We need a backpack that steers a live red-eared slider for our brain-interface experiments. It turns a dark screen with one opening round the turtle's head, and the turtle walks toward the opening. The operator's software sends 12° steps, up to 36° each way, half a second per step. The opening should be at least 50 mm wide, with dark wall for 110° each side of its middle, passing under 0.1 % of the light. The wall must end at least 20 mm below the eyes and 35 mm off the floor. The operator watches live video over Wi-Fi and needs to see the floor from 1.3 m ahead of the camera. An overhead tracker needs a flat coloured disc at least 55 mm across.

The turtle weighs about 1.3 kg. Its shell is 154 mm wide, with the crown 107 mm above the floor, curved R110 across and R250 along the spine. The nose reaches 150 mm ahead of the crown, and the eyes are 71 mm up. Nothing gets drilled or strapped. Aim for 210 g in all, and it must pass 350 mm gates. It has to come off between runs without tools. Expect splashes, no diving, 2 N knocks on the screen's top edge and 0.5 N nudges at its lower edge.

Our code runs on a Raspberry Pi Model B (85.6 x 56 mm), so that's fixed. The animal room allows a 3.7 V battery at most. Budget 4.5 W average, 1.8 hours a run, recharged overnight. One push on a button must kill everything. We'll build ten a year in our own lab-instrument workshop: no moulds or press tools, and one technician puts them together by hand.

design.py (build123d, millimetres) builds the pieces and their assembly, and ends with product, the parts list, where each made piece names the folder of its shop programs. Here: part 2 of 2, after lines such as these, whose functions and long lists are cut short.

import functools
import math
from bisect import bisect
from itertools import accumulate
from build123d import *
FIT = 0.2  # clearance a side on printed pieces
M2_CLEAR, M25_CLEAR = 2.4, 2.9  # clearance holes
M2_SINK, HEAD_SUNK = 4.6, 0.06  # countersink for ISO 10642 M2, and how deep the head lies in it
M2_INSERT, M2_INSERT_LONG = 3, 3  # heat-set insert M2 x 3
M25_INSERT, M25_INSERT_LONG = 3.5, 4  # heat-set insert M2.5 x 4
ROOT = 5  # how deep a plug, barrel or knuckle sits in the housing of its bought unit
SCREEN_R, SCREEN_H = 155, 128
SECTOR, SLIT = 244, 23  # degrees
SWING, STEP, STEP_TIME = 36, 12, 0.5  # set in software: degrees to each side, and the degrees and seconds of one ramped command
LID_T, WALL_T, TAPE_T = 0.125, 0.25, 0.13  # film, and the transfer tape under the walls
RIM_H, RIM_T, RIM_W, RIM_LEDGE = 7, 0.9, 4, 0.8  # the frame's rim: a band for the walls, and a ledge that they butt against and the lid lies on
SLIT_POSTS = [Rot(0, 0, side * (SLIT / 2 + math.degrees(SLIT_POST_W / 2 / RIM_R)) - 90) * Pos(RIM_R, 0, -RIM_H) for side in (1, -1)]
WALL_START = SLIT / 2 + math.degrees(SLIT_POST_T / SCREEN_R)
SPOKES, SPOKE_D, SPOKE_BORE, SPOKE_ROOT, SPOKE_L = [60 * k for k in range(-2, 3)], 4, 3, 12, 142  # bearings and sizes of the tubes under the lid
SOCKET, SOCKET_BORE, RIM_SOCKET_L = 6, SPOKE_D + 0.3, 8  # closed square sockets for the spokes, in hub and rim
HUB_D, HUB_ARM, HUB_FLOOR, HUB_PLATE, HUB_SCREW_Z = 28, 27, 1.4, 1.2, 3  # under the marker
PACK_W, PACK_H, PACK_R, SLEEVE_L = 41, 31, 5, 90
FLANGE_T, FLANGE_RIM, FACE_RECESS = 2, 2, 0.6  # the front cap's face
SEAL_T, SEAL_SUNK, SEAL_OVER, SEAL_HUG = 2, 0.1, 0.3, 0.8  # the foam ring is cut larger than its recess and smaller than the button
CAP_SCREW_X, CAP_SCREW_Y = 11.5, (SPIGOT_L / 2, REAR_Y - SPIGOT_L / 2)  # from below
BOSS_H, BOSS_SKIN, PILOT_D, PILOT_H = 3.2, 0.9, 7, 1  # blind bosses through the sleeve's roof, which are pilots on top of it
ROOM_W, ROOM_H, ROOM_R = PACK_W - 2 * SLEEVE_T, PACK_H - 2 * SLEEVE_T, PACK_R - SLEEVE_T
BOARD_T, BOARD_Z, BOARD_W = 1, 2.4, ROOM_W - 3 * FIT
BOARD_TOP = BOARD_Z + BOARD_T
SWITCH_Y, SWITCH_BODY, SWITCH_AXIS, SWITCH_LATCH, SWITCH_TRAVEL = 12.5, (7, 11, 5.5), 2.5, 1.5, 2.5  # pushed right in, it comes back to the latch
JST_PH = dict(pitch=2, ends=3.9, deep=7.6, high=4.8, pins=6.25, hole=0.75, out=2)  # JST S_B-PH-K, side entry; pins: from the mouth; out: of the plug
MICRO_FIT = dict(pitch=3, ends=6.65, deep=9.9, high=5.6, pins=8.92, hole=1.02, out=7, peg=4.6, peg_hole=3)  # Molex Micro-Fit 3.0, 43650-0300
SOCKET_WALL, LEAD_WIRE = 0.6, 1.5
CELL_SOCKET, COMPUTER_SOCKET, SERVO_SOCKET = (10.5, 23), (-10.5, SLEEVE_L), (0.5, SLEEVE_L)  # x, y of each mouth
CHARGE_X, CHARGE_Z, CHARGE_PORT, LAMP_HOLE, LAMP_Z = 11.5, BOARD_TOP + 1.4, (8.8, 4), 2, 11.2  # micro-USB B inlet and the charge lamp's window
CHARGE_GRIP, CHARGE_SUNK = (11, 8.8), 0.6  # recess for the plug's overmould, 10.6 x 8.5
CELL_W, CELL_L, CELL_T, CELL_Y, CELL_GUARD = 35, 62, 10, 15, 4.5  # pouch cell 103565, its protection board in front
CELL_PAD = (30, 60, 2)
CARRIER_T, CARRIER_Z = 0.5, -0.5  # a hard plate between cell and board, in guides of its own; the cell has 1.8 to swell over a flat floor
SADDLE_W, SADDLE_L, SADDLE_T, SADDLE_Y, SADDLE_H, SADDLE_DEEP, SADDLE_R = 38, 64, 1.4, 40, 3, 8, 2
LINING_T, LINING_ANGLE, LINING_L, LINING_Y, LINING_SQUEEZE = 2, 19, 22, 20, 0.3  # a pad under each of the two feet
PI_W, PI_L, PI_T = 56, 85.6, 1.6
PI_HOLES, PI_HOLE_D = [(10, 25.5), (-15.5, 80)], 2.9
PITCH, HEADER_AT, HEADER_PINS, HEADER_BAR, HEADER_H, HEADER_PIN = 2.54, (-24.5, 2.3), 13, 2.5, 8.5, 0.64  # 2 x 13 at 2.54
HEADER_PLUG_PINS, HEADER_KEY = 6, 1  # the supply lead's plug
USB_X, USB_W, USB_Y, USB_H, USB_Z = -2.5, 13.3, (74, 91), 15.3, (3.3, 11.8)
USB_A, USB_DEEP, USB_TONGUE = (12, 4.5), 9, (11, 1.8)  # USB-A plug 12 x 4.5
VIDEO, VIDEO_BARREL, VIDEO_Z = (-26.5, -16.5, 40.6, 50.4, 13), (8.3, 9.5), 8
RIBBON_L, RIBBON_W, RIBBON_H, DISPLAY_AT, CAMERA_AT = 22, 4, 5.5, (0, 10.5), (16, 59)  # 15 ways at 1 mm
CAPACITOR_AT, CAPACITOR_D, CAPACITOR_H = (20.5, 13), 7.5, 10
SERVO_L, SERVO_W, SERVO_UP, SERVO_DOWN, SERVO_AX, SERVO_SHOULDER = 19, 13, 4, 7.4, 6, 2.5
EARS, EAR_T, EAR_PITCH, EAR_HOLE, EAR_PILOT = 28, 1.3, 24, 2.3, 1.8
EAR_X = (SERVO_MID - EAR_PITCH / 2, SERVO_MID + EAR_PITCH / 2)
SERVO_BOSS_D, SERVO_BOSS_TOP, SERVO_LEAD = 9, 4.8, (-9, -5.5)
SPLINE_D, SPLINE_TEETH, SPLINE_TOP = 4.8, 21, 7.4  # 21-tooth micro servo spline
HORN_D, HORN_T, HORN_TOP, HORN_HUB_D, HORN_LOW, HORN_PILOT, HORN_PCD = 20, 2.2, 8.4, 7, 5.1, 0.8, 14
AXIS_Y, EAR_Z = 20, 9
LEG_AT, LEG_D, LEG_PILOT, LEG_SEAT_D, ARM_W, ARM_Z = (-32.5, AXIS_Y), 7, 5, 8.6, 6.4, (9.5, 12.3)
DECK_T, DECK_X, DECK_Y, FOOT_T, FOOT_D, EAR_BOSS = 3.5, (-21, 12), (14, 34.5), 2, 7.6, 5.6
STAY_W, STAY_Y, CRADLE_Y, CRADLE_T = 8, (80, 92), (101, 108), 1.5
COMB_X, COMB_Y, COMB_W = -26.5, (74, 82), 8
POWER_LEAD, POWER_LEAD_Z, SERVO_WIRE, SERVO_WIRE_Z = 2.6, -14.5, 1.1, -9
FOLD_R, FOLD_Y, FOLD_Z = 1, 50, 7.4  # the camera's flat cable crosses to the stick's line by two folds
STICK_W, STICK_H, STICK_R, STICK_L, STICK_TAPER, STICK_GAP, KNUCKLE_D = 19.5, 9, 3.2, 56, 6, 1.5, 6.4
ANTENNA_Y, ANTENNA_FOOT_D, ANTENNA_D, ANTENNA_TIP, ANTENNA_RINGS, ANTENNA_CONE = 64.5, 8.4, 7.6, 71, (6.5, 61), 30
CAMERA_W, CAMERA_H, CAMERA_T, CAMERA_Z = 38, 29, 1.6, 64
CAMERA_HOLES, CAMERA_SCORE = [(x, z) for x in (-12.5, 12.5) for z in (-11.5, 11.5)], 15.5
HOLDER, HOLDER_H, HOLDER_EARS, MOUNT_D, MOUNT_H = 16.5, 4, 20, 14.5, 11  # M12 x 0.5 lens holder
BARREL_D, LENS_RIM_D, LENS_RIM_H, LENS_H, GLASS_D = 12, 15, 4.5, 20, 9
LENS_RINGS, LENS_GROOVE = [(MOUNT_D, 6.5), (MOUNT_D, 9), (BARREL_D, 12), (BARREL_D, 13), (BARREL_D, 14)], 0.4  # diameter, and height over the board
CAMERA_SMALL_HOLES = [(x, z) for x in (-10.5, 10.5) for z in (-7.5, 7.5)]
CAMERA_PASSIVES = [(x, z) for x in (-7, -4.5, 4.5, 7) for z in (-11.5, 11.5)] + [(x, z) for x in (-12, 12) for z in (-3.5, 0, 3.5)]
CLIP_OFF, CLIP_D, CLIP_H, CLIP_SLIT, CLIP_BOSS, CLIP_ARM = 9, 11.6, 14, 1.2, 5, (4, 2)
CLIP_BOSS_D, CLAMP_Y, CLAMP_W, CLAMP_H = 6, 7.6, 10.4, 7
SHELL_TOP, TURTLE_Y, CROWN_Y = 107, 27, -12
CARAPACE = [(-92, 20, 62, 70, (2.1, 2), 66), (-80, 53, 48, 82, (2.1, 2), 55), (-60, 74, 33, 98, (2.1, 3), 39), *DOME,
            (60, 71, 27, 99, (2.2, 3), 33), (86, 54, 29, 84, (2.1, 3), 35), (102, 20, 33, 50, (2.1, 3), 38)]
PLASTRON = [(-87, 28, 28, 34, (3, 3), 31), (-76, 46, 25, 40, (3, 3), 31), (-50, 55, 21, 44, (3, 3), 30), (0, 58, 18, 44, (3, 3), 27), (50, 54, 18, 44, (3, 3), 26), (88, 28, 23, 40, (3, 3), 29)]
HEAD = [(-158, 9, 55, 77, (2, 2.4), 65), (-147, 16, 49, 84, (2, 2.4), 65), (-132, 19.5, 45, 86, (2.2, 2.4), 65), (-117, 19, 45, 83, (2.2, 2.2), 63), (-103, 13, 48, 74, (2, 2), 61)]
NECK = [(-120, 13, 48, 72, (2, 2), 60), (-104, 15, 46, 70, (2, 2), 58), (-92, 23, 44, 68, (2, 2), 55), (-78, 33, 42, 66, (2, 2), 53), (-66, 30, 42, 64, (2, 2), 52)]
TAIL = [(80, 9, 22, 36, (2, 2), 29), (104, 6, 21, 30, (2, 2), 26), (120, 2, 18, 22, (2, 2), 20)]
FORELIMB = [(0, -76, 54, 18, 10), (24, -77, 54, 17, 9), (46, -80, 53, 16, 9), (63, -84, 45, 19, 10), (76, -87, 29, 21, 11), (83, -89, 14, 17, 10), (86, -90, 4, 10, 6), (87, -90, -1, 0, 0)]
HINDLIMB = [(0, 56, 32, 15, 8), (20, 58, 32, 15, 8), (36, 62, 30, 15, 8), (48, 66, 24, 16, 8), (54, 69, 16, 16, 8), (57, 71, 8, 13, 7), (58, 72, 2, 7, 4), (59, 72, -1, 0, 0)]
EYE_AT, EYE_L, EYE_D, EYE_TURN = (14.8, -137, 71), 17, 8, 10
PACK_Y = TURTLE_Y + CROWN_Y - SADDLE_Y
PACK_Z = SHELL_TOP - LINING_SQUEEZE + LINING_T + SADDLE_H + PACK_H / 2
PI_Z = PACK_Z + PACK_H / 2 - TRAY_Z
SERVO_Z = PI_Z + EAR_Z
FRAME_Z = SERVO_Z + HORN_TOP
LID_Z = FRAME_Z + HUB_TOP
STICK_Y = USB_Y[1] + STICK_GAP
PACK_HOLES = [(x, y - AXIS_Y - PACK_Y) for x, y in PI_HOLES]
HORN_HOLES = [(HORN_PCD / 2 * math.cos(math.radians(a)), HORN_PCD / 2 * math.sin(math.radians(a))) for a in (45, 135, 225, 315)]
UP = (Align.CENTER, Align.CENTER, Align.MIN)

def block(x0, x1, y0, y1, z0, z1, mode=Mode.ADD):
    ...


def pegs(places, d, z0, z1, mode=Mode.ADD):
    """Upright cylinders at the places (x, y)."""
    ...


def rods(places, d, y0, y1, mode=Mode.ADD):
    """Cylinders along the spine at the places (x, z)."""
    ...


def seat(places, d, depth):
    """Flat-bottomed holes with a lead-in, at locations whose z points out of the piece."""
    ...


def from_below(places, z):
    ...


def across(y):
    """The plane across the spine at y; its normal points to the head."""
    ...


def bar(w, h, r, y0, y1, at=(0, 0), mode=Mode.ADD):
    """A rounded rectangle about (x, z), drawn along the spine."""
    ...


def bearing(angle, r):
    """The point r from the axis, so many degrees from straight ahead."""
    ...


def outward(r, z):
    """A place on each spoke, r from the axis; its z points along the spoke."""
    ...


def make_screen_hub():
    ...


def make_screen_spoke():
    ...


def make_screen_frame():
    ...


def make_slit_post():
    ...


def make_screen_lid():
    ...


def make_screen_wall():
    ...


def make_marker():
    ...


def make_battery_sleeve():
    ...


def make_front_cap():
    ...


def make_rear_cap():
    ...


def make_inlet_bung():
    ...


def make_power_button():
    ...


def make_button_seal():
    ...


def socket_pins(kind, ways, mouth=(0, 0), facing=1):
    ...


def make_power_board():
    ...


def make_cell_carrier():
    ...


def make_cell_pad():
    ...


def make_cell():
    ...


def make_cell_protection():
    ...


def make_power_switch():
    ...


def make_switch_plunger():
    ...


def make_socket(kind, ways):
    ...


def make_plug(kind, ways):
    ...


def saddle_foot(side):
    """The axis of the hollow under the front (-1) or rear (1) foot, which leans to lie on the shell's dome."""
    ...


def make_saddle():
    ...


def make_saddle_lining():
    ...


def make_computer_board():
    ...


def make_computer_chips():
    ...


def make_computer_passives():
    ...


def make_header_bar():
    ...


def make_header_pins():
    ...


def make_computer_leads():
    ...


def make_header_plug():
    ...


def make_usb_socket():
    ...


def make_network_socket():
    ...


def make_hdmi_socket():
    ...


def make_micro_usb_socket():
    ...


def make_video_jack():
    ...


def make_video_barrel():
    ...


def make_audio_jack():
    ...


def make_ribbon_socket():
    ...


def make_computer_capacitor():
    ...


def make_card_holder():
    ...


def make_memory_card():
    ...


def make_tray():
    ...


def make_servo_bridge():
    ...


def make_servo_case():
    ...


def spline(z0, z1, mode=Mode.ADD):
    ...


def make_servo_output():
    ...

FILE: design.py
def make_servo_horn():
    with BuildPart() as horn:
        pegs([(0, 0)], HORN_HUB_D, HORN_LOW, HORN_TOP + HORN_PILOT)
        chamfer(horn.faces().sort_by(Axis.Z)[-1].edges(), 0.3)
        pegs([(0, 0)], HORN_D, HORN_TOP - HORN_T, HORN_TOP)
        spline(HORN_LOW, SPLINE_TOP, Mode.SUBTRACT)
        pegs([(0, 0)], M2_CLEAR, SPLINE_TOP, HORN_TOP + HORN_PILOT, Mode.SUBTRACT)
        pegs(HORN_HOLES, 2, HORN_TOP - HORN_T, HORN_TOP, Mode.SUBTRACT)
    return horn.part


# ---- Wi-Fi stick and camera

def make_stick_body():
    with BuildPart() as stick:
        bar(STICK_W, STICK_H, STICK_R, 0, STICK_L - STICK_TAPER)
        fillet(stick.faces().sort_by(Axis.Y)[0].edges(), 0.6)
        for y, w in ((STICK_L - STICK_TAPER, STICK_W), (STICK_L, STICK_W - STICK_TAPER)):
            with BuildSketch(across(y)):
                RectangleRounded(w, STICK_H, STICK_R)
        loft()
        for x in (-STICK_W / 2, STICK_W / 2):  # seam of the two shells
            block(x - 0.25, x + 0.25, 0, STICK_L - STICK_TAPER, -0.15, 0.15, Mode.SUBTRACT)
        block(-USB_A[0] / 2, USB_A[0] / 2, 0, ROOT, -USB_A[1] / 2, USB_A[1] / 2, Mode.SUBTRACT)
        rods([(0, 0)], KNUCKLE_D + FIT / 2, STICK_L - ROOT, STICK_L, Mode.SUBTRACT)
    return stick.part


def make_stick_plug():
    tip = -STICK_GAP - USB_DEEP
    with BuildPart() as plug:
        block(-USB_A[0] / 2, USB_A[0] / 2, tip, ROOT, -USB_A[1] / 2, USB_A[1] / 2)
        block(-USB_TONGUE[0] / 2 - 0.2, USB_TONGUE[0] / 2 + 0.2, tip, -STICK_GAP, 0, USB_TONGUE[1] + 0.15, Mode.SUBTRACT)
    return plug.part


def make_antenna():
    foot, rod = ANTENNA_FOOT_D / 2, ANTENNA_D / 2
    with BuildPart() as antenna:
        with BuildSketch(Plane.XZ):
            with BuildLine():
                Polyline((0, ANTENNA_TIP), (0, -foot), (foot - 1, -foot), (foot, 1 - foot), (foot, ANTENNA_RINGS[0]), (rod, ANTENNA_CONE), (rod, ANTENNA_TIP - rod))
                RadiusArc((rod, ANTENNA_TIP - rod), (0, ANTENNA_TIP), -rod)
            make_face()
            with Locations((foot, ANTENNA_RINGS[0]), (rod, ANTENNA_RINGS[1]), (rod, ANTENNA_RINGS[1] + 1.2)):
                Rectangle(0.8, 0.6, mode=Mode.SUBTRACT)
        revolve(axis=Axis.Z)
        rods([(0, 0)], KNUCKLE_D, STICK_L - ROOT - ANTENNA_Y, 0)
    return antenna.part


def make_camera_board():
    with BuildPart() as board:
        block(-CAMERA_W / 2, CAMERA_W / 2, -CAMERA_T, 0, -CAMERA_H / 2, CAMERA_H / 2)
        rods(CAMERA_HOLES, 2.2, -CAMERA_T, 0, Mode.SUBTRACT)
        rods(CAMERA_SMALL_HOLES, 1.6, -CAMERA_T, 0, Mode.SUBTRACT)
        for x in (-CAMERA_SCORE, CAMERA_SCORE):  # slots of the break-off margins
            block(x - 0.4, x + 0.4, -CAMERA_T, 0, 2 - CAMERA_H / 2, CAMERA_H / 2 - 2, Mode.SUBTRACT)
    return board.part


def make_camera_passives():
    with BuildPart() as passives:
        with Locations(*[(x, -CAMERA_T, z) for x, z in CAMERA_PASSIVES]):
            Box(0.8, 0.6, 1.6, align=(Align.CENTER, Align.MAX, Align.CENTER))
    return passives.part


def make_camera_lens():
    y = -CAMERA_T
    with BuildPart() as lens:
        bar(HOLDER, HOLDER, 1.5, y - HOLDER_H, y)
        with BuildSketch(across(y)):
            SlotCenterToCenter(HOLDER_EARS, 4, rotation=90)
        extrude(amount=HOLDER_H - 1)
        rods([(0, 0)], MOUNT_D, y - MOUNT_H, y)
        rods([(0, 0)], BARREL_D, y - LENS_H, y)
        rods([(0, 0)], LENS_RIM_D, y - LENS_H, y - LENS_H + LENS_RIM_H)
        chamfer(lens.faces().sort_by(Axis.Y)[0].edges(), 0.6)
        rods([(0, 0)], GLASS_D, y - LENS_H, y - LENS_H + 1.5, Mode.SUBTRACT)
        for d, high in LENS_RINGS:
            with BuildSketch(across(y - high)):
                Circle(d / 2 + LENS_GROOVE)
                Circle(d / 2 - LENS_GROOVE, mode=Mode.SUBTRACT)
            extrude(amount=LENS_GROOVE, mode=Mode.SUBTRACT)
    return lens.part


def make_camera_glass():
    y = -CAMERA_T - LENS_H
    with BuildPart() as glass:
        rods([(0, 0)], GLASS_D, y, y + 1.5)
        fillet(glass.faces().sort_by(Axis.Y)[0].edges(), 1)
    return glass.part


def make_camera_socket():
    with BuildPart() as socket:
        block(-9, 9, 0, 2.4, 1 - CAMERA_H / 2, 6 - CAMERA_H / 2)
        block(-8.1, 8.1, 0.8, 1.6, 1 - CAMERA_H / 2, 4 - CAMERA_H / 2, Mode.SUBTRACT)
    return socket.part


def make_camera_clip():
    x, z = CAMERA_HOLES[-1]
    clamp = Location((-CLAMP_W / 2, CLIP_OFF + CLAMP_Y, 0), (0, -90, 0))
    with BuildPart() as clip:
        with BuildSketch(across(CLIP_BOSS)):
            for way in (1, -1):
                SlotCenterToCenter(2 * math.hypot(x, z), CLIP_ARM[0], rotation=way * math.degrees(math.atan2(z, x)))
        extrude(amount=CLIP_ARM[1])
        rods(CAMERA_HOLES, CLIP_BOSS_D, 0, CLIP_BOSS)
        # slit collar on the antenna, drawn shut by one screw
        pegs([(0, CLIP_OFF)], CLIP_D, -CLIP_H / 2, CLIP_H / 2)
        block(-CLAMP_W / 2, CLAMP_W / 2, CLIP_OFF, CLIP_OFF + CLAMP_Y + CLAMP_H / 2, -CLAMP_H / 2, CLAMP_H / 2)
        seat(from_below([(0, CLIP_OFF)], -CLIP_H / 2), ANTENNA_D + FIT / 2, CLIP_H)
        block(-CLIP_SLIT / 2, CLIP_SLIT / 2, CLIP_OFF, CLIP_OFF + 2 * CLAMP_Y, -CLIP_H, CLIP_H, Mode.SUBTRACT)
        seat([clamp], M2_CLEAR, CLAMP_W)
        seat([clamp], M2_INSERT, M2_INSERT_LONG)
        seat([Location((x, 0, z), (90, 0, 0)) for x, z in CAMERA_HOLES], M2_INSERT, M2_INSERT_LONG)
        rods(CAMERA_HOLES, M2_CLEAR, 0, CLIP_BOSS, Mode.SUBTRACT)
    return clip.part


# ---- Standard parts

def make_pan_screw(d, long, head_d, head_h):
    with BuildPart() as screw:
        Cylinder(head_d / 2, head_h, align=UP)
        fillet(screw.edges().sort_by(Axis.Z)[-1], head_h / 2)
        pegs([(0, 0)], d, -long, 0)
        with Locations((0, 0, head_h)):
            for turn in (0, 90):
                Box(0.55 * head_d, 0.12 * head_d, head_h, rotation=(0, 0, turn), mode=Mode.SUBTRACT)
    return screw.part


def make_sunk_screw(long):
    with BuildPart() as screw:  # ISO 10642 M2
        with Locations((0, 0, -1.24)):
            Cone(1, 2.24, 1.24, align=UP)
        pegs([(0, 0)], 2, -long, -1.24)
        with BuildSketch():
            RegularPolygon(0.65, 6, major_radius=False)
        extrude(amount=-0.9, mode=Mode.SUBTRACT)
    return screw.part


def make_insert(thread, d, long):
    with BuildPart() as insert:
        pegs([(0, 0)], d, -long, 0)
        pegs([(0, 0)], thread, -long, 0, Mode.SUBTRACT)
    return insert.part


# ---- The animal that carries it

def section(y, half, z0, z1, above, below, mid):
    """The outline across the spine at y: two half superellipses that meet at the widest line."""
    edges = []
    for high, power in ((z1 - mid, above), (z0 - mid, below)):
        turns = [k * math.pi / 400 for k in range(401)]
        fine = [Vector(half * math.copysign(abs(math.cos(t)) ** (2 / power), math.cos(t)), y, mid + high * (math.sin(t) ** (2 / power) if 0 < k < 400 else 0)) for k, t in enumerate(turns)]
        run = [0, *accumulate((b - a).length for a, b in zip(fine, fine[1:]))]
        spots = [(bisect(run, s := run[-1] * k / 12) - 1, s) for k in range(1, 12)]
        points = [fine[0], *(fine[i] + (fine[i + 1] - fine[i]) * ((s - run[i]) / (run[i + 1] - run[i])) for i, s in spots), fine[-1]]
        ways = [Vector(0, 0, way * math.copysign(run[-1] / 12, high)) for way in (1, -1)]
        edges.append(Edge.make_spline(points, ways, parameters=list(range(13)), scale=False))
    return Wire(edges)


def domed(row, depth):
    """Rows that close a body's end as a dome."""
    y, half, z0, z1, above, below, mid = row
    return [(y + depth * (1 - math.sqrt(1 - f * f)), half * f, mid + (z0 - mid) * f, mid + (z1 - mid) * f, above, below, mid) for f in (0.12, 0.3, 0.5, 0.7, 0.87, 0.97)]


def even(rows, count=30):
    """Rows at even steps, on curves that pass through the given ones and never overshoot them."""
    steps = [math.hypot(b[0] - a[0], max(abs(v - u) for u, v in zip(a[1:4], b[1:4]))) for a, b in zip(rows, rows[1:])]
    rates = [[(v - u) / h for u, v in zip(a, b)] for a, b, h in zip(rows, rows[1:], steps)]
    slopes = [rates[0], *([2 * p * q / (p + q) if p * q > 0 else 0 for p, q in zip(a, b)] for a, b in zip(rates, rates[1:])), rates[-1]]
    out = []
    for i in range(count):
        s, k = i * sum(steps) / (count - 1), 0
        while k < len(steps) - 1 and s > steps[k]:
            s, k = s - steps[k], k + 1
        t, h = s / steps[k], steps[k]
        out.append([(1 + 2 * t) * (1 - t) ** 2 * a + t * (1 - t) ** 2 * h * p + t * t * (3 - 2 * t) * b + t * t * (t - 1) * h * q for a, b, p, q in zip(rows[k], rows[k + 1], slopes[k], slopes[k + 1])])
    return out


def body(rows, dome=3):
    """A smooth solid along the spine through the rows, domed beyond the first and the last."""
    rows = [(*r[:4], *r[4], r[5]) for r in rows]
    nose, tail = (rows[0][0] - dome, *rows[0][1:]), (rows[-1][0] + dome, *rows[-1][1:])
    return Solid.make_loft([section(*r) for r in even(domed(nose, dome)[:3] + rows + domed(tail, -dome)[2::-1])])


def limbs(rows):
    """A pair of flippers and the girdle between them, as one loft from tip to tip."""
    rows = [(-r[0], *r[1:]) for r in rows[:0:-1]] + rows
    at = [Vector(r[:3]) for r in rows]
    rings = []
    for before, here, after, row in zip(at, at[1:], at[2:], rows[1:]):
        along = (after - before).normalized()
        across = Vector(0.5 * along.Z * math.copysign(1, -here.X) if here.X else 0, 1, 0)
        rings.append(Wire([Edge.make_ellipse(row[3], row[4], Plane(here, across - along * across.dot(along), along))]))
    return Solid.make_loft([Vertex(at[0]), *rings, Vertex(at[-1])])


@functools.cache
def make_turtle_eye():
    with BuildPart() as eye:
        with BuildSketch():
            Ellipse(EYE_D / 2, EYE_L / 2)
            split(bisect_by=Plane.YZ)
        revolve(axis=Axis.Y)
    return eye.part


EYES = [Location((side * EYE_AT[0], *EYE_AT[1:]), (0, 0, -side * EYE_TURN)) for side in (1, -1)]


def make_turtle():
    with BuildPart() as turtle:
        for solid in (body(CARAPACE), body(PLASTRON), limbs(FORELIMB), limbs(HINDLIMB), body(NECK), body(HEAD), body(TAIL)):
            add(solid)
        with Locations(*EYES):
            add(make_turtle_eye(), mode=Mode.SUBTRACT)
        split(bisect_by=Plane.XY)  # the flippers lie on the floor
    return turtle.part


if __name__ == "__main__":
    TURTLE, PACK, PI, SERVO = Pos(0, TURTLE_Y, 0), Pos(0, PACK_Y, PACK_Z), Pos(0, -AXIS_Y, PI_Z), Pos(0, 0, SERVO_Z)
    BOARD = PACK * Pos(0, 0, BOARD_TOP)
    CELL = PACK * Pos(0, CELL_Y, CARRIER_Z - CELL_PAD[2] - CELL_T / 2)
    SADDLE = PACK * Pos(0, SADDLE_Y, -PACK_H / 2)
    STICK = PI * Pos(USB_X, STICK_Y, USB_Z[1])
    CAMERA = STICK * Pos(0, ANTENNA_Y - CLIP_OFF, CAMERA_Z)
    CELL_MOUTH, COMPUTER_JST, SERVO_JST = BOARD * Pos(*CELL_SOCKET) * Rot(0, 0, 180), BOARD * Pos(*COMPUTER_SOCKET), BOARD * Pos(*SERVO_SOCKET)
    FROM_BELOW, FROM_AHEAD = Rot(180, 0, 0), Rot(90, 0, 0)
    cap_screws = [(s * CAP_SCREW_X, y) for y in CAP_SCREW_Y for s in (-1, 1)]
    wall, spoke, post, lining, ribbon_socket = make_screen_wall(), make_screen_spoke(), make_slit_post(), make_saddle_lining(), make_ribbon_socket()
    m2x5, m2x10, sunk = make_pan_screw(2, 5, 4, 1.6), make_pan_screw(2, 10, 4, 1.6), make_sunk_screw(5)
    m25x8, m25x10, ear_screw = make_pan_screw(2.5, 8, 5, 2.1), make_pan_screw(2.5, 10, 5, 2.1), make_pan_screw(2.2, 8, 4.2, 1.8)
    insert, large_insert = make_insert(2, M2_INSERT, M2_INSERT_LONG), make_insert(2.5, M25_INSERT, M25_INSERT_LONG)

    assembly = Compound(children=[
        TURTLE * make_turtle(),  # Turtle-1
        *[TURTLE * place * make_turtle_eye() for place in EYES],  # Turtle eye
        *[SADDLE * saddle_foot(side) * Pos(0, -LINING_L / 2, 0) * Rot(90, 0, 90 - LINING_ANGLE / 2) * lining for side in (-1, 1)],  # Saddle lining
        SADDLE * make_saddle(),  # Saddle-1
        PACK * make_battery_sleeve(),  # Battery sleeve-1
        *[PACK * Pos(x, y, PACK_H / 2 + PILOT_H) * large_insert for x, y in PACK_HOLES],  # Computer insert
        PACK * make_front_cap(),  # Front cap-1
        PACK * make_rear_cap(),  # Rear cap-1
        PACK * Pos(CHARGE_X, SLEEVE_L - CHARGE_SUNK, CHARGE_Z) * make_inlet_bung(),  # Inlet bung-1
        *[PACK * Pos(x, y, -ROOM_H / 2) * FROM_BELOW * insert for x, y in cap_screws],  # Cap insert
        *[PACK * Pos(x, y, -PACK_H / 2) * FROM_BELOW * m2x5 for x, y in cap_screws],  # Cap screw
        PACK * make_power_button(),  # Power button-1
        PACK * Pos(0, SEAL_SUNK + SEAL_T - FLANGE_T, 0) * FROM_AHEAD * make_button_seal(),  # Button seal-1
        PACK * Pos(0, 0, BOARD_Z) * make_power_board(),  # Power board-1
        BOARD * make_power_switch(),  # Power switch-1
        BOARD * make_switch_plunger(),  # Switch plunger-1
        PACK * Pos(0, 0, CARRIER_Z) * make_cell_carrier(),  # Cell carrier-1
        PACK * Pos(0, CELL_Y + CELL_GUARD + CELL_PAD[1] / 2, CARRIER_Z - CELL_PAD[2]) * make_cell_pad(),  # Cell pad-1
        CELL * make_cell(),  # Cell-1
        CELL * make_cell_protection(),  # Cell protection-1
        CELL_MOUTH * make_socket(MICRO_FIT, 3),  # Cell socket-1
        CELL_MOUTH * make_plug(MICRO_FIT, 3),  # Cell plug-1
        COMPUTER_JST * make_socket(JST_PH, 4),  # Supply socket-1
        COMPUTER_JST * make_plug(JST_PH, 4),  # Supply plug-1
        SERVO_JST * make_socket(JST_PH, 3),  # Servo socket-1
        SERVO_JST * make_plug(JST_PH, 3),  # Servo plug-1
        PI * make_tray(),  # Tray-1
        PI * Pos(*LEG_AT, -PILOT_H) * insert,  # Tray insert-1
        PI * make_computer_board(),  # Computer board-1
        PI * make_computer_chips(),  # Computer chips-1
        PI * make_computer_passives(),  # Computer passives-1
        PI * make_computer_leads(),  # Computer leads-1
        PI * make_header_bar(),  # Header bar-1
        PI * make_header_pins(),  # Header pins-1
        PI * make_usb_socket(),  # USB socket-1
        PI * make_network_socket(),  # Network socket-1
        PI * make_hdmi_socket(),  # HDMI socket-1
        PI * make_micro_usb_socket(),  # Micro-USB socket-1
        PI * make_video_jack(),  # Video jack-1
        PI * make_video_barrel(),  # Video barrel-1
        PI * make_audio_jack(),  # Audio jack-1
        *[PI * Pos(*place) * ribbon_socket for place in (DISPLAY_AT, CAMERA_AT)],  # Ribbon socket
        PI * Pos(*CAPACITOR_AT) * make_computer_capacitor(),  # Computer capacitor-1
        PI * make_card_holder(),  # Card holder-1
        PI * make_memory_card(),  # Memory card-1
        PI * make_header_plug(),  # Header plug-1
        PI * Pos(*PI_HOLES[1]) * m25x8,  # Computer screw-1
        PI * make_servo_bridge(),  # Servo bridge-1
        PI * Pos(*PI_HOLES[0], FOOT_T) * m25x10,  # Foot screw-1
        PI * Pos(*LEG_AT, FOOT_T - PILOT_H) * m2x5,  # Leg screw-1
        SERVO * make_servo_case(),  # Servo case-1
        SERVO * make_servo_output(),  # Servo output-1
        *[SERVO * Pos(x, 0, EAR_T) * ear_screw for x in EAR_X],  # Ear screw
        SERVO * make_servo_horn(),  # Servo horn-1
        SERVO * Pos(0, 0, HORN_TOP + HORN_PILOT) * m2x5,  # Horn screw-1
        Pos(0, 0, FRAME_Z) * make_screen_hub(),  # Screen hub-1
        *[Pos(x, y, FRAME_Z + HUB_SCREW_Z - HEAD_SUNK) * sunk for x, y in HORN_HOLES],  # Frame screw
        *[place * spoke for place in outward(SPOKE_ROOT, LID_Z - SOCKET / 2)],  # Screen spoke
        Pos(0, 0, LID_Z) * make_screen_frame(),  # Screen frame-1
        *[Pos(0, 0, LID_Z) * place * post for place in SLIT_POSTS],  # Slit post
        Pos(0, 0, LID_Z) * make_screen_lid(),  # Screen lid-1
        *[Pos(0, 0, LID_Z - RIM_LEDGE) * Rot(0, 0, start - 90) * wall for start in (WALL_START, -SECTOR / 2)],  # Screen wall
        Pos(0, 0, LID_Z + LID_T) * make_marker(),  # Marker-1
        STICK * make_stick_body(),  # Wi-Fi stick-1
        STICK * make_stick_plug(),  # Stick plug-1
        STICK * Pos(0, ANTENNA_Y, 0) * make_antenna(),  # Antenna-1
        CAMERA * make_camera_clip(),  # Camera clip-1
        *[CAMERA * Pos(x, 0, z) * FROM_AHEAD * insert for x, z in CAMERA_HOLES],  # Clip insert
        CAMERA * Pos(CLAMP_W / 2, CLIP_OFF + CLAMP_Y, 0) * Rot(0, 90, 0) * m2x10,  # Clamp screw-1
        CAMERA * Pos(-CLAMP_W / 2, CLIP_OFF + CLAMP_Y, 0) * Rot(0, -90, 0) * insert,  # Clip insert-5
        CAMERA * make_camera_board(),  # Camera board-1
        CAMERA * make_camera_passives(),  # Camera passives-1
        CAMERA * make_camera_lens(),  # Camera lens-1
        CAMERA * make_camera_glass(),  # Camera glass-1
        CAMERA * make_camera_socket(),  # Camera socket-1
        *[CAMERA * Pos(x, -CAMERA_T, z) * FROM_AHEAD * m2x5 for x, z in CAMERA_HOLES],  # Camera screw
    ])

    def copies(name, count):
        return [f"{name}-{k + 1}" for k in range(count)]

    def point(frame, x, y, z, *way):
        """A cable's point, given in a group's own frame."""
        return ["backpack", list((frame * Pos(x, y, z)).position), list(way)]

    def fold(start, way_in, way_out):
        """The flat cable's middle line through a 45 degree fold: half a turn about the crease, which leaves it flat on top of itself."""
        start, way_in, way_out, up = Vector(start), Vector(way_in), Vector(way_out), Vector(0, 0, 1)
        crease, bulge = (way_in + way_out).normalized(), (way_in - way_out).normalized()
        return [point(PI, *start, *way_in), point(PI, *(start + (crease * math.pi / 2 + bulge + up) * FOLD_R), *(crease + up)), point(PI, *(start + (crease * math.pi + 2 * up) * FOLD_R), *way_out)]

    def unit(name, **parts):
        return {piece: {"bought": name, "material": material, "finish": finish, "grams": grams} for piece, (material, finish, grams) in parts.items()}

    def put(names, way=(0, 0, 1), travel=20):
        return {"put": names if isinstance(names, list) else [names], "from": list(way), "travel": travel}

    DOWN, AHEAD, BEHIND = (0, 0, -1), (0, -1, 0), (0, 1, 0)
    SERVO_NAME = "hobby servo, low-profile micro 9 g, metal gears 300:1, ball bearing, potentiometer, 5 V 0.6 A, 0.15 N m"
    computer = unit("Raspberry Pi Model B single-board computer, 512 MB, 5 V 3.5 W", **{
        "Computer board": ("FR4", "#16361f plastic", 16.5), "Computer leads": ("brass", "tin", 0.5), "Computer chips": ("epoxy", "black plastic", 1.5), "Computer passives": ("ceramic", "#a8986a plastic", 0.5),
        "Header bar": ("PBT", "black plastic", 0.7), "Header pins": ("brass", "brass", 0.75), "USB socket": ("steel", "stainless steel", 5), "Network socket": ("steel", "stainless steel", 6),
        "HDMI socket": ("steel", "stainless steel", 2), "Micro-USB socket": ("steel", "stainless steel", 0.3), "Video jack": ("PBT", "black plastic", 2), "Video barrel": ("brass", "#e4e4e6 plastic", 2),
        "Audio jack": ("PBT", "#6fbf73 plastic", 2), "Ribbon socket": ("PBT", "black plastic", 0.5), "Computer capacitor": ("aluminium", "#e4e4e6 paint", 1), "Card holder": ("PBT", "black plastic", 2)})
    computer_copies = [f"{name}-1" for name in computer] + ["Ribbon socket-2"]
    socket_z = BOARD_TOP + JST_PH["high"] / 2

    plug_y = SLEEVE_L + JST_PH["out"]
    wire_y = (HEADER_AT[1] + (HEADER_PINS - 0.5) * PITCH + VIDEO[2]) / 2  # the servo's lead passes between header and video jack
    ribbon_top, fold_run = USB_Z[1] + STICK_H / 2 + 0.8, FOLD_R * math.pi / math.sqrt(2)

    product = {
        "name": "Brain-controlled turtle steering backpack",
        "yearly": 10,
        "pieces": {
            "Turtle": {"bought": "live red-eared slider, the animal that carries the backpack", "prop": True, "finish": "#c9c7cb plastic", "grams": 1300},
            "Turtle eye": {"bought": "live red-eared slider, the animal that carries the backpack", "prop": True, "finish": "#1f2a14 plastic", "grams": 0.5},
            "Saddle lining": {"folder": "saddle_lining", "material": "foam", "finish": "grey foam"},
            "Saddle": {"folder": "saddle", "material": "PA12", "finish": "#b4b2b6 plastic"},
            "Battery sleeve": {"folder": "battery_sleeve", "material": "PA12", "finish": "#2f66a0 plastic"},
            "Front cap": {"folder": "front_cap", "material": "PA12", "finish": "white plastic"},
            "Rear cap": {"folder": "rear_cap", "material": "PA12", "finish": "white plastic"},
            "Power button": {"folder": "power_button", "material": "PA12", "finish": "white plastic"},
            "Button seal": {"folder": "button_seal", "material": "foam", "finish": "black foam"},  # soft and greased; it only wipes the button
            # Against splashes, both caps and the sockets in the rear one are bedded in clear neutral-cure silicone, which also fills the lamp's hole.
            # All boards are lacquered and all contacts greased. Silicone, lacquer and grease are not drawn
            "Inlet bung": {"bought": "silicone dust plug for micro-USB B", "material": "silicone", "finish": "white rubber", "grams": 0.2},
            "Power board": {"folder": "power_board", "material": "FR4", "finish": "green plastic"},
            "Cell carrier": {"folder": "cell_carrier", "material": "PC V0", "finish": "black plastic"},
            "Cell pad": {"folder": "cell_pad", "material": "foam", "finish": "grey foam"},
            "Tray": {"folder": "tray", "material": "PA12", "finish": "black plastic"},
            "Servo bridge": {"folder": "servo_bridge", "material": "PA12", "finish": "black plastic"},
            "Camera clip": {"folder": "camera_clip", "material": "PA12", "finish": "black plastic"},
            "Screen hub": {"folder": "screen_hub", "material": "PA12", "finish": "black plastic"},
            "Screen frame": {"folder": "screen_frame", "material": "PA12", "finish": "#55545a plastic"},
            "Slit post": {"folder": "slit_post", "material": "PA12", "finish": "#55545a plastic"},
            "Screen spoke": {"bought": f"pultruded carbon fibre tube {SPOKE_D} x {SPOKE_BORE}, kite spar, cut to {SPOKE_L}", "material": "carbon fibre", "finish": "#55545a plastic", "grams": 1.2},
            "Screen lid": {"folder": "screen_lid", "material": "ABS", "finish": "black plastic"},
            "Screen wall": {"folder": "screen_wall", "material": "ABS", "finish": "black plastic"},
            "Marker": {"folder": "marker", "material": "PC", "finish": "#58aaae plastic"},
            **computer,
            "Memory card": {"bought": "SD card 16 GB", "material": "ABS", "finish": "black plastic", "grams": 2},
            "Servo case": {"bought": SERVO_NAME, "material": "PA6-GF30", "finish": "black plastic", "grams": 8.3},
            "Servo output": {"bought": SERVO_NAME, "material": "brass", "finish": "brass", "grams": 0.7,
                             "threads": [{"male": False, "d": 2, "pitch": 0.4, "from": [0, 0, SPLINE_TOP], "to": [0, 0, SPLINE_TOP - 4.5]}]},
            "Servo horn": {"bought": "round aluminium servo horn 20 mm, 21 teeth, 4 x M2", "material": "aluminium", "finish": "aluminium", "grams": 2,
                           "threads": [{"male": False, "d": 2, "pitch": 0.4, "from": [x, y, HORN_TOP], "to": [x, y, HORN_TOP - HORN_T]} for x, y in HORN_HOLES]},
            **unit("USB Wi-Fi stick 2.4 GHz with rod antenna, 5 V 0.7 W", **{
                "Wi-Fi stick": ("ABS", "#dedde0 plastic", 7.5), "Stick plug": ("steel", "stainless steel", 1.5), "Antenna": ("ABS", "#dedde0 plastic", 5)}),
            **unit("camera module 2592 x 1944 with M12 lens and flat cable, 3.3 V 0.8 W", **{
                "Camera board": ("FR4", "#2f6e35 plastic", 4.9), "Camera passives": ("ceramic", "#a8986a plastic", 0.1),
                "Camera lens": ("PC", "black plastic", 7.5), "Camera glass": ("glass", "#8a8496 plastic", 1), "Camera socket": ("PBT", "white plastic", 0.5)}),
            **unit("lithium polymer pouch cell 103565, 3.7 V, 2600 mAh, 2 C, with 5 A protection board and thermistor", **{
                "Cell": ("foil pouch, lithium polymer", "silver foil", 47), "Cell protection": ("circuit board under polyimide tape", "yellow tape", 1)}),
            **unit("PCB latching push switch, right-angle, two poles, self-locking, 2.5 N spring, 30 V 0.3 A", **{
                "Power switch": ("PBT", "grey plastic", 0.8), "Switch plunger": ("acetal", "white plastic", 0.1)}),
            "Cell socket": {"bought": "Molex Micro-Fit 3.0 socket 43650-0300, 7 A", "material": "PA6", "finish": "black plastic", "grams": 0.9},
            "Cell plug": {"bought": "Molex Micro-Fit 3.0 plug 43645-0300, 7 A", "material": "PA6", "finish": "black plastic", "grams": 0.7},
            "Supply socket": {"bought": "JST S4B-PH-K socket, 2 A", "material": "PA6", "finish": "white plastic", "grams": 0.3},
            "Supply plug": {"bought": "JST PHR-4 plug, 2 A", "material": "PA6", "finish": "white plastic", "grams": 0.2},
            "Servo socket": {"bought": "JST S3B-PH-K socket, 2 A", "material": "PA6", "finish": "white plastic", "grams": 0.3},
            "Servo plug": {"bought": "JST PHR-3 plug, 2 A", "material": "PA6", "finish": "white plastic", "grams": 0.2},
            "Header plug": {"bought": "low-profile header plug 2 x 6, 2.54 mm, end entry, 3 A", "material": "PBT", "finish": "black plastic", "grams": 0.8},
            **{name: {"bought": "INSERT M2x3"} for name in ("Cap insert", "Tray insert", "Clip insert")},
            "Computer insert": {"bought": "INSERT M2.5x4"},
            **{name: {"bought": "ISO7045 M2x5"} for name in ("Cap screw", "Leg screw", "Horn screw", "Camera screw")},
            "Frame screw": {"bought": "ISO10642 M2x5"},
            "Computer screw": {"bought": "ISO7045 M2.5x8"},
            "Foot screw": {"bought": "ISO7045 M2.5x10"},
            "Ear screw": {"bought": "TAPPING 2.2x8"},
            "Clamp screw": {"bought": "ISO7045 M2x10"},
        },
        "stands": False, "mounted": copies("Saddle lining", 2),  # the pads stick to the dried shell for a whole series of trials; a thread drawn through the foam takes them off
        "bodies": {
            "backpack": [],
            "screen": ["Servo output-1", "Servo horn-1", "Horn screw-1", "Screen hub-1", *copies("Frame screw", 4), *copies("Screen spoke", len(SPOKES)), "Screen frame-1", *copies("Slit post", 2),
                       "Screen lid-1", *copies("Screen wall", 2), "Marker-1"],
            "button": ["Power button-1", "Switch plunger-1"],
        },
        "joins": [
            *[[name, "Saddle-1", "glue"] for name in copies("Saddle lining", 2)],
            ["Battery sleeve-1", "Saddle-1", "snap"],  # the dovetail and its stop take the loads; the catch only keeps the pack from sliding out forward
            *[[name, "Battery sleeve-1", "press"] for name in copies("Computer insert", 2)],
            *[[name, cap, "press"] for name, cap in zip(copies("Cap insert", 4), ["Front cap-1"] * 2 + ["Rear cap-1"] * 2)],
            *[[name, "Camera clip-1", "press"] for name in copies("Clip insert", 5)],
            ["Tray insert-1", "Tray-1", "press"],
            ["Button seal-1", "Front cap-1", "glue"], ["Inlet bung-1", "Rear cap-1", "press"],
            ["Power button-1", "Switch plunger-1", "glue"],  # it sets while the cap centres the button
            ["Cell pad-1", "Cell carrier-1", "glue"], ["Cell pad-1", "Cell-1", "glue"],
            *[[name, "Power board-1", "solder"] for name in ("Power switch-1", "Cell socket-1", "Supply socket-1", "Servo socket-1")],
            # Plugs, card and stick are held by their contact springs and come out by hand
            *[[f"{name} plug-1", f"{name} socket-1", "press"] for name in ("Cell", "Supply", "Servo")],
            ["Header plug-1", "Header pins-1", "press"], ["Memory card-1", "Card holder-1", "press"], ["Stick plug-1", "USB socket-1", "press"],
            ["Camera clip-1", "Antenna-1", "clamp"],
            ["Antenna-1", "Wi-Fi stick-1", "glue"],  # the antenna is the camera's mast, so the swivel and hinge of its knuckle are set upright in epoxy
            # Computer, stick, cell and camera come joined as sold
            *[[name, "Computer board-1", "solder"] for name in computer_copies if name not in ("Computer board-1", "Header pins-1", "Video barrel-1")],
            ["Header pins-1", "Header bar-1", "press"], ["Video barrel-1", "Video jack-1", "press"],
            ["Stick plug-1", "Wi-Fi stick-1", "press"], ["Cell protection-1", "Cell-1", "weld"],
            ["Camera lens-1", "Camera board-1", "glue"], ["Camera glass-1", "Camera lens-1", "glue"], ["Camera socket-1", "Camera board-1", "solder"], ["Camera passives-1", "Camera board-1", "solder"],
            # The sockets' walls take the spokes' bending, and epoxy keeps them in. The film lies on elastic transfer tape, and the marker peels off the hub's screws.
            # Horn screw and frame screws go in with threadlocker.
            *[[name, other, "glue"] for name in copies("Screen spoke", len(SPOKES)) for other in ("Screen hub-1", "Screen frame-1")],
            ["Screen lid-1", "Screen frame-1", "glue"], ["Screen lid-1", "Screen hub-1", "glue"], ["Marker-1", "Screen lid-1", "glue"], ["Marker-1", "Screen hub-1", "glue"],
            *[[name, "Screen frame-1", "glue"] for name in copies("Slit post", 2) + copies("Screen wall", 2)],
            *[[*pair, "glue"] for pair in zip(copies("Screen wall", 2), copies("Slit post", 2))],
        ],
        "joints": [
            {"name": "screen yaw", "type": "hinge", "on": "backpack", "moves": "screen", "at": [0, 0, FRAME_Z], "axis": [0, 0, 1], "range": [-SWING, SWING]},
            {"name": "power button", "type": "slide", "on": "backpack", "moves": "button", "at": [0, PACK_Y, PACK_Z], "axis": [0, 1, 0], "range": [0, SWITCH_TRAVEL]},
        ],
        "stops": [
            {"joint": "power button", "at": SWITCH_TRAVEL, "between": ["Switch plunger-1", "Power switch-1"]},  # spring, latch and outer stop are the switch's own
        ],
        "drives": [{"joint": "screen yaw", "by": ["Servo case-1", "Servo output-1"], "rated": 0.05, "peak": 0.15, "speed": 600, "brake": False}],
        "tools": [{"on": "Screen frame-1", "at": [0, -SCREEN_R, LID_Z], "payload_kg": 0}],
        # Rails: VBAT, 3.7 V from the cell, 1.4 A mean and 3.5 A peak with the cell down at 3.0 V, through the 7 A plug, a 5 A fuse and the transistor that the button switches.
        #        +5V, set to 5.1 V, from the synchronous step-up converter (8 A switch), 0.9 A mean and 1.6 A peak: computer with stick and camera 1.0 A, servo 0.6 A at stall.
        #        VBUS, 5 V 0.3 A from the micro-USB inlet, feeds only the charger, which reads the cell's thermistor. The pack is slid off the animal and charged overnight.
        # Servo motor and potentiometer: the servo's own driver, on the flat three-wire lead from the PH-3 socket (pulse, +5V, ground).
        # Computer: the round lead from the PH-4 socket to header pins 2 (+5V), 6 (ground), 12 (GPIO 18, the servo's pulse) and 11 (GPIO 17, low when the cell is nearly empty).
        # Wi-Fi stick: the upper USB socket.
        # Camera: the flat cable, 16 wide, latched in both sockets, folded twice at 45 degrees over the computer and taped along the stick; it is drawn by its thickness, without the tape
        # Stop button: the latching power button, which takes the supply from converter, computer and servo. There is no brake and no fan.
        "cables": [
            *[{"d": LEAD_WIRE, "finish": f"{colour} plastic", "through": [
                point(CELL, x, 0, 0, 0, -1, 0), point(PACK, x, CELL_Y - 6, CARRIER_Z, 0, 0, 1), point(BOARD, x, CELL_SOCKET[1] - MICRO_FIT["out"], MICRO_FIT["high"] / 2, 0, 1, 0)]}
              for (x, _), colour in zip(socket_pins(MICRO_FIT, 3, CELL_SOCKET), ("yellow", "black", "red"))],
            {"d": POWER_LEAD, "finish": "black rubber", "through": [
                point(PACK, COMPUTER_SOCKET[0], plug_y, socket_z, 0, 1, 0), point(PACK, COMPUTER_SOCKET[0], plug_y + 2, socket_z, 0, 1, 0), point(PACK, -19.5, plug_y + 11, socket_z, -1, 0, 0),
                point(PACK, -28, plug_y + 2, socket_z, 0.05, -1, 0), point(PI, COMB_X, COMB_Y[1] - 2, POWER_LEAD_Z, 0, -1, 0), point(PI, COMB_X, COMB_Y[0], POWER_LEAD_Z, 0, -1, 0),
                point(PI, HEADER_AT[0], 0, POWER_LEAD_Z, 0, -1, 0), point(PI, HEADER_AT[0], -10, -4.2, 0, 0, 1), point(PI, HEADER_AT[0], HEADER_AT[1] - PITCH / 2 - HEADER_KEY, 6, 0, 1, 0)]},
            *[{"d": SERVO_WIRE, "finish": f"{colour} plastic", "through": [
                point(PACK, SERVO_SOCKET[0] + k * JST_PH["pitch"], plug_y, socket_z, 0, 1, 0), point(PACK, -13, plug_y + 13 + k * SERVO_WIRE, socket_z + 4, -1, 0, 0.2),
                point(PI, COMB_X - k * SERVO_WIRE, PI_L + 1, SERVO_WIRE_Z, 0, -1, 0), point(PI, COMB_X - k * SERVO_WIRE, 50, SERVO_WIRE_Z, 0, -1, 0),
                point(PI, -33, wire_y - k * SERVO_WIRE, -2, 0, 0, 1), point(PI, -27.5, wire_y - k * SERVO_WIRE, 3.5, 1, 0, 0), point(PI, -15, wire_y - k * SERVO_WIRE, 3.5, 1, 0, 0),
                point(SERVO, SERVO_LEAD[0] - k * SERVO_WIRE, SERVO_W / 2 + 4.8, SERVO_LEAD[1], 0, -1, 0), point(SERVO, SERVO_LEAD[0] - k * SERVO_WIRE, SERVO_W / 2 - 1, SERVO_LEAD[1], 0, -1, 0)]}
              for k, colour in ((1, "orange"), (0, "red"), (-1, "brown"))],
            {"d": 0.4, "finish": "white plastic", "through": [
                point(PI, *CAMERA_AT, RIBBON_H - 1, 0, 0, 1), point(PI, CAMERA_AT[0], CAMERA_AT[1] - 3, FOLD_Z, *AHEAD),
                *fold((CAMERA_AT[0], FOLD_Y, FOLD_Z), AHEAD, (-1, 0, 0)), *fold((USB_X + fold_run, FOLD_Y - fold_run, FOLD_Z + 2 * FOLD_R), (-1, 0, 0), BEHIND),
                point(PI, USB_X, USB_Y[0], USB_H + 0.8, *BEHIND), point(PI, USB_X, CRADLE_Y[0], ribbon_top + CRADLE_T, *BEHIND), point(PI, USB_X, CRADLE_Y[1], ribbon_top + CRADLE_T, *BEHIND),
                point(PI, USB_X, STICK_Y + 28, ribbon_top, *BEHIND), point(PI, USB_X, STICK_Y + 48, ribbon_top, *BEHIND),
                point(CAMERA, 0, 1.2, 14 - CAMERA_Z, 0, 0, 1), point(CAMERA, 0, 1.2, 2 - CAMERA_H / 2, 0, 0, 1)]},
        ],
        "order": [
            {"group": "board", "steps": [
                {"put": ["Power board-1"]}, put(["Power switch-1", "Switch plunger-1"]), put(["Cell socket-1", "Supply socket-1", "Servo socket-1"]),
                put("Cell plug-1", AHEAD)]},
            {"group": "cell", "steps": [{"put": ["Cell carrier-1"]}, put("Cell pad-1", DOWN), put(["Cell-1", "Cell protection-1"], DOWN)]},
            {"group": "front", "steps": [{"put": ["Front cap-1"]}, put(["Cap insert-1", "Cap insert-2"], DOWN), put("Button seal-1", AHEAD), put("Power button-1", BEHIND)]},
            {"group": "rear", "steps": [{"put": ["Rear cap-1"]}, put(["Cap insert-3", "Cap insert-4"], DOWN)]},
            {"group": "tray", "steps": [{"put": ["Tray-1"]}, put("Tray insert-1")]},
            {"group": "computer", "steps": [{"put": computer_copies}, put("Memory card-1", AHEAD, 25)]},
            {"group": "camera", "steps": [
                {"put": ["Camera clip-1"]}, put(copies("Clip insert", 4), AHEAD), put("Clip insert-5", (-1, 0, 0)), put("Clamp screw-1", (1, 0, 0)),
                put(["Camera board-1", "Camera passives-1", "Camera lens-1", "Camera glass-1", "Camera socket-1"], AHEAD), put(copies("Camera screw", 4), AHEAD, 30)]},
            {"group": "rim", "steps": [{"put": ["Screen frame-1"]}, put(copies("Slit post", 2), DOWN), put("Screen spoke-3", AHEAD, SCREEN_R)]},
            {"group": "screen", "steps": [
                {"put": ["Servo horn-1"]}, put("Screen hub-1"), put(copies("Frame screw", 4)), put("@rim", AHEAD, 300),
                *[put(f"Screen spoke-{k + 1}", (*bearing(angle, 1), 0), SCREEN_R) for k, angle in enumerate(SPOKES) if angle], put("Screen lid-1"), put("Marker-1"),
                put("Screen wall-1", (1, -0.4, 0), 60), put("Screen wall-2", (-1, -0.4, 0), 60)]},
            {"group": "backpack", "steps": [
                {"put": ["Battery sleeve-1"]}, put(copies("Computer insert", 2)), put("@rear", BEHIND), put(["Cap screw-3", "Cap screw-4"], DOWN),
                put(["@cell", "@board"], AHEAD, 100),  # the cell's short lead is plugged in, so the two slide down their guides together
                put("@front", AHEAD), put(["Cap screw-1", "Cap screw-2"], DOWN), put("Inlet bung-1", BEHIND),
                put("@tray"), put("@computer", travel=30), put("Computer screw-1", travel=30), put("Servo bridge-1", travel=30), put(["Foot screw-1", "Leg screw-1"], travel=30),
                put(["Servo case-1", "Servo output-1"]), put(copies("Ear screw", 2)), put("Header plug-1"), put(["Supply plug-1", "Servo plug-1"], BEHIND, 50),
                put(["Wi-Fi stick-1", "Stick plug-1", "Antenna-1"], BEHIND, 40), put("@camera", travel=40), put("@screen", travel=150), put("Horn screw-1")]},
            {"group": "saddle", "steps": [{"put": ["Saddle-1"]}, put(copies("Saddle lining", 2), DOWN)]},
            {"put": ["Turtle-1", *copies("Turtle eye", 2)]},
            put("@saddle"), put("@backpack", AHEAD, 300),
        ],
        "show": [
            *[{"move": {"power button": depth}, "seconds": 0.2} for depth in (SWITCH_TRAVEL, SWITCH_LATCH)],
            *[{"move": {"screen yaw": STEP * k}, "seconds": STEP_TIME} for k in (1, 2, 3)],
            {"move": {"screen yaw": 0}, "seconds": 1},
            *[{"move": {"screen yaw": -STEP * k}, "seconds": STEP_TIME} for k in (1, 2, 3)],
            {"move": {"screen yaw": 0}, "seconds": 1},
            *[{"move": {"power button": depth}, "seconds": 0.2} for depth in (SWITCH_TRAVEL, 0)],
        ],
        "spec": {"grams": 210, "volts": 3.7, "watts": 4.5, "run_hours": 1.8},
    }
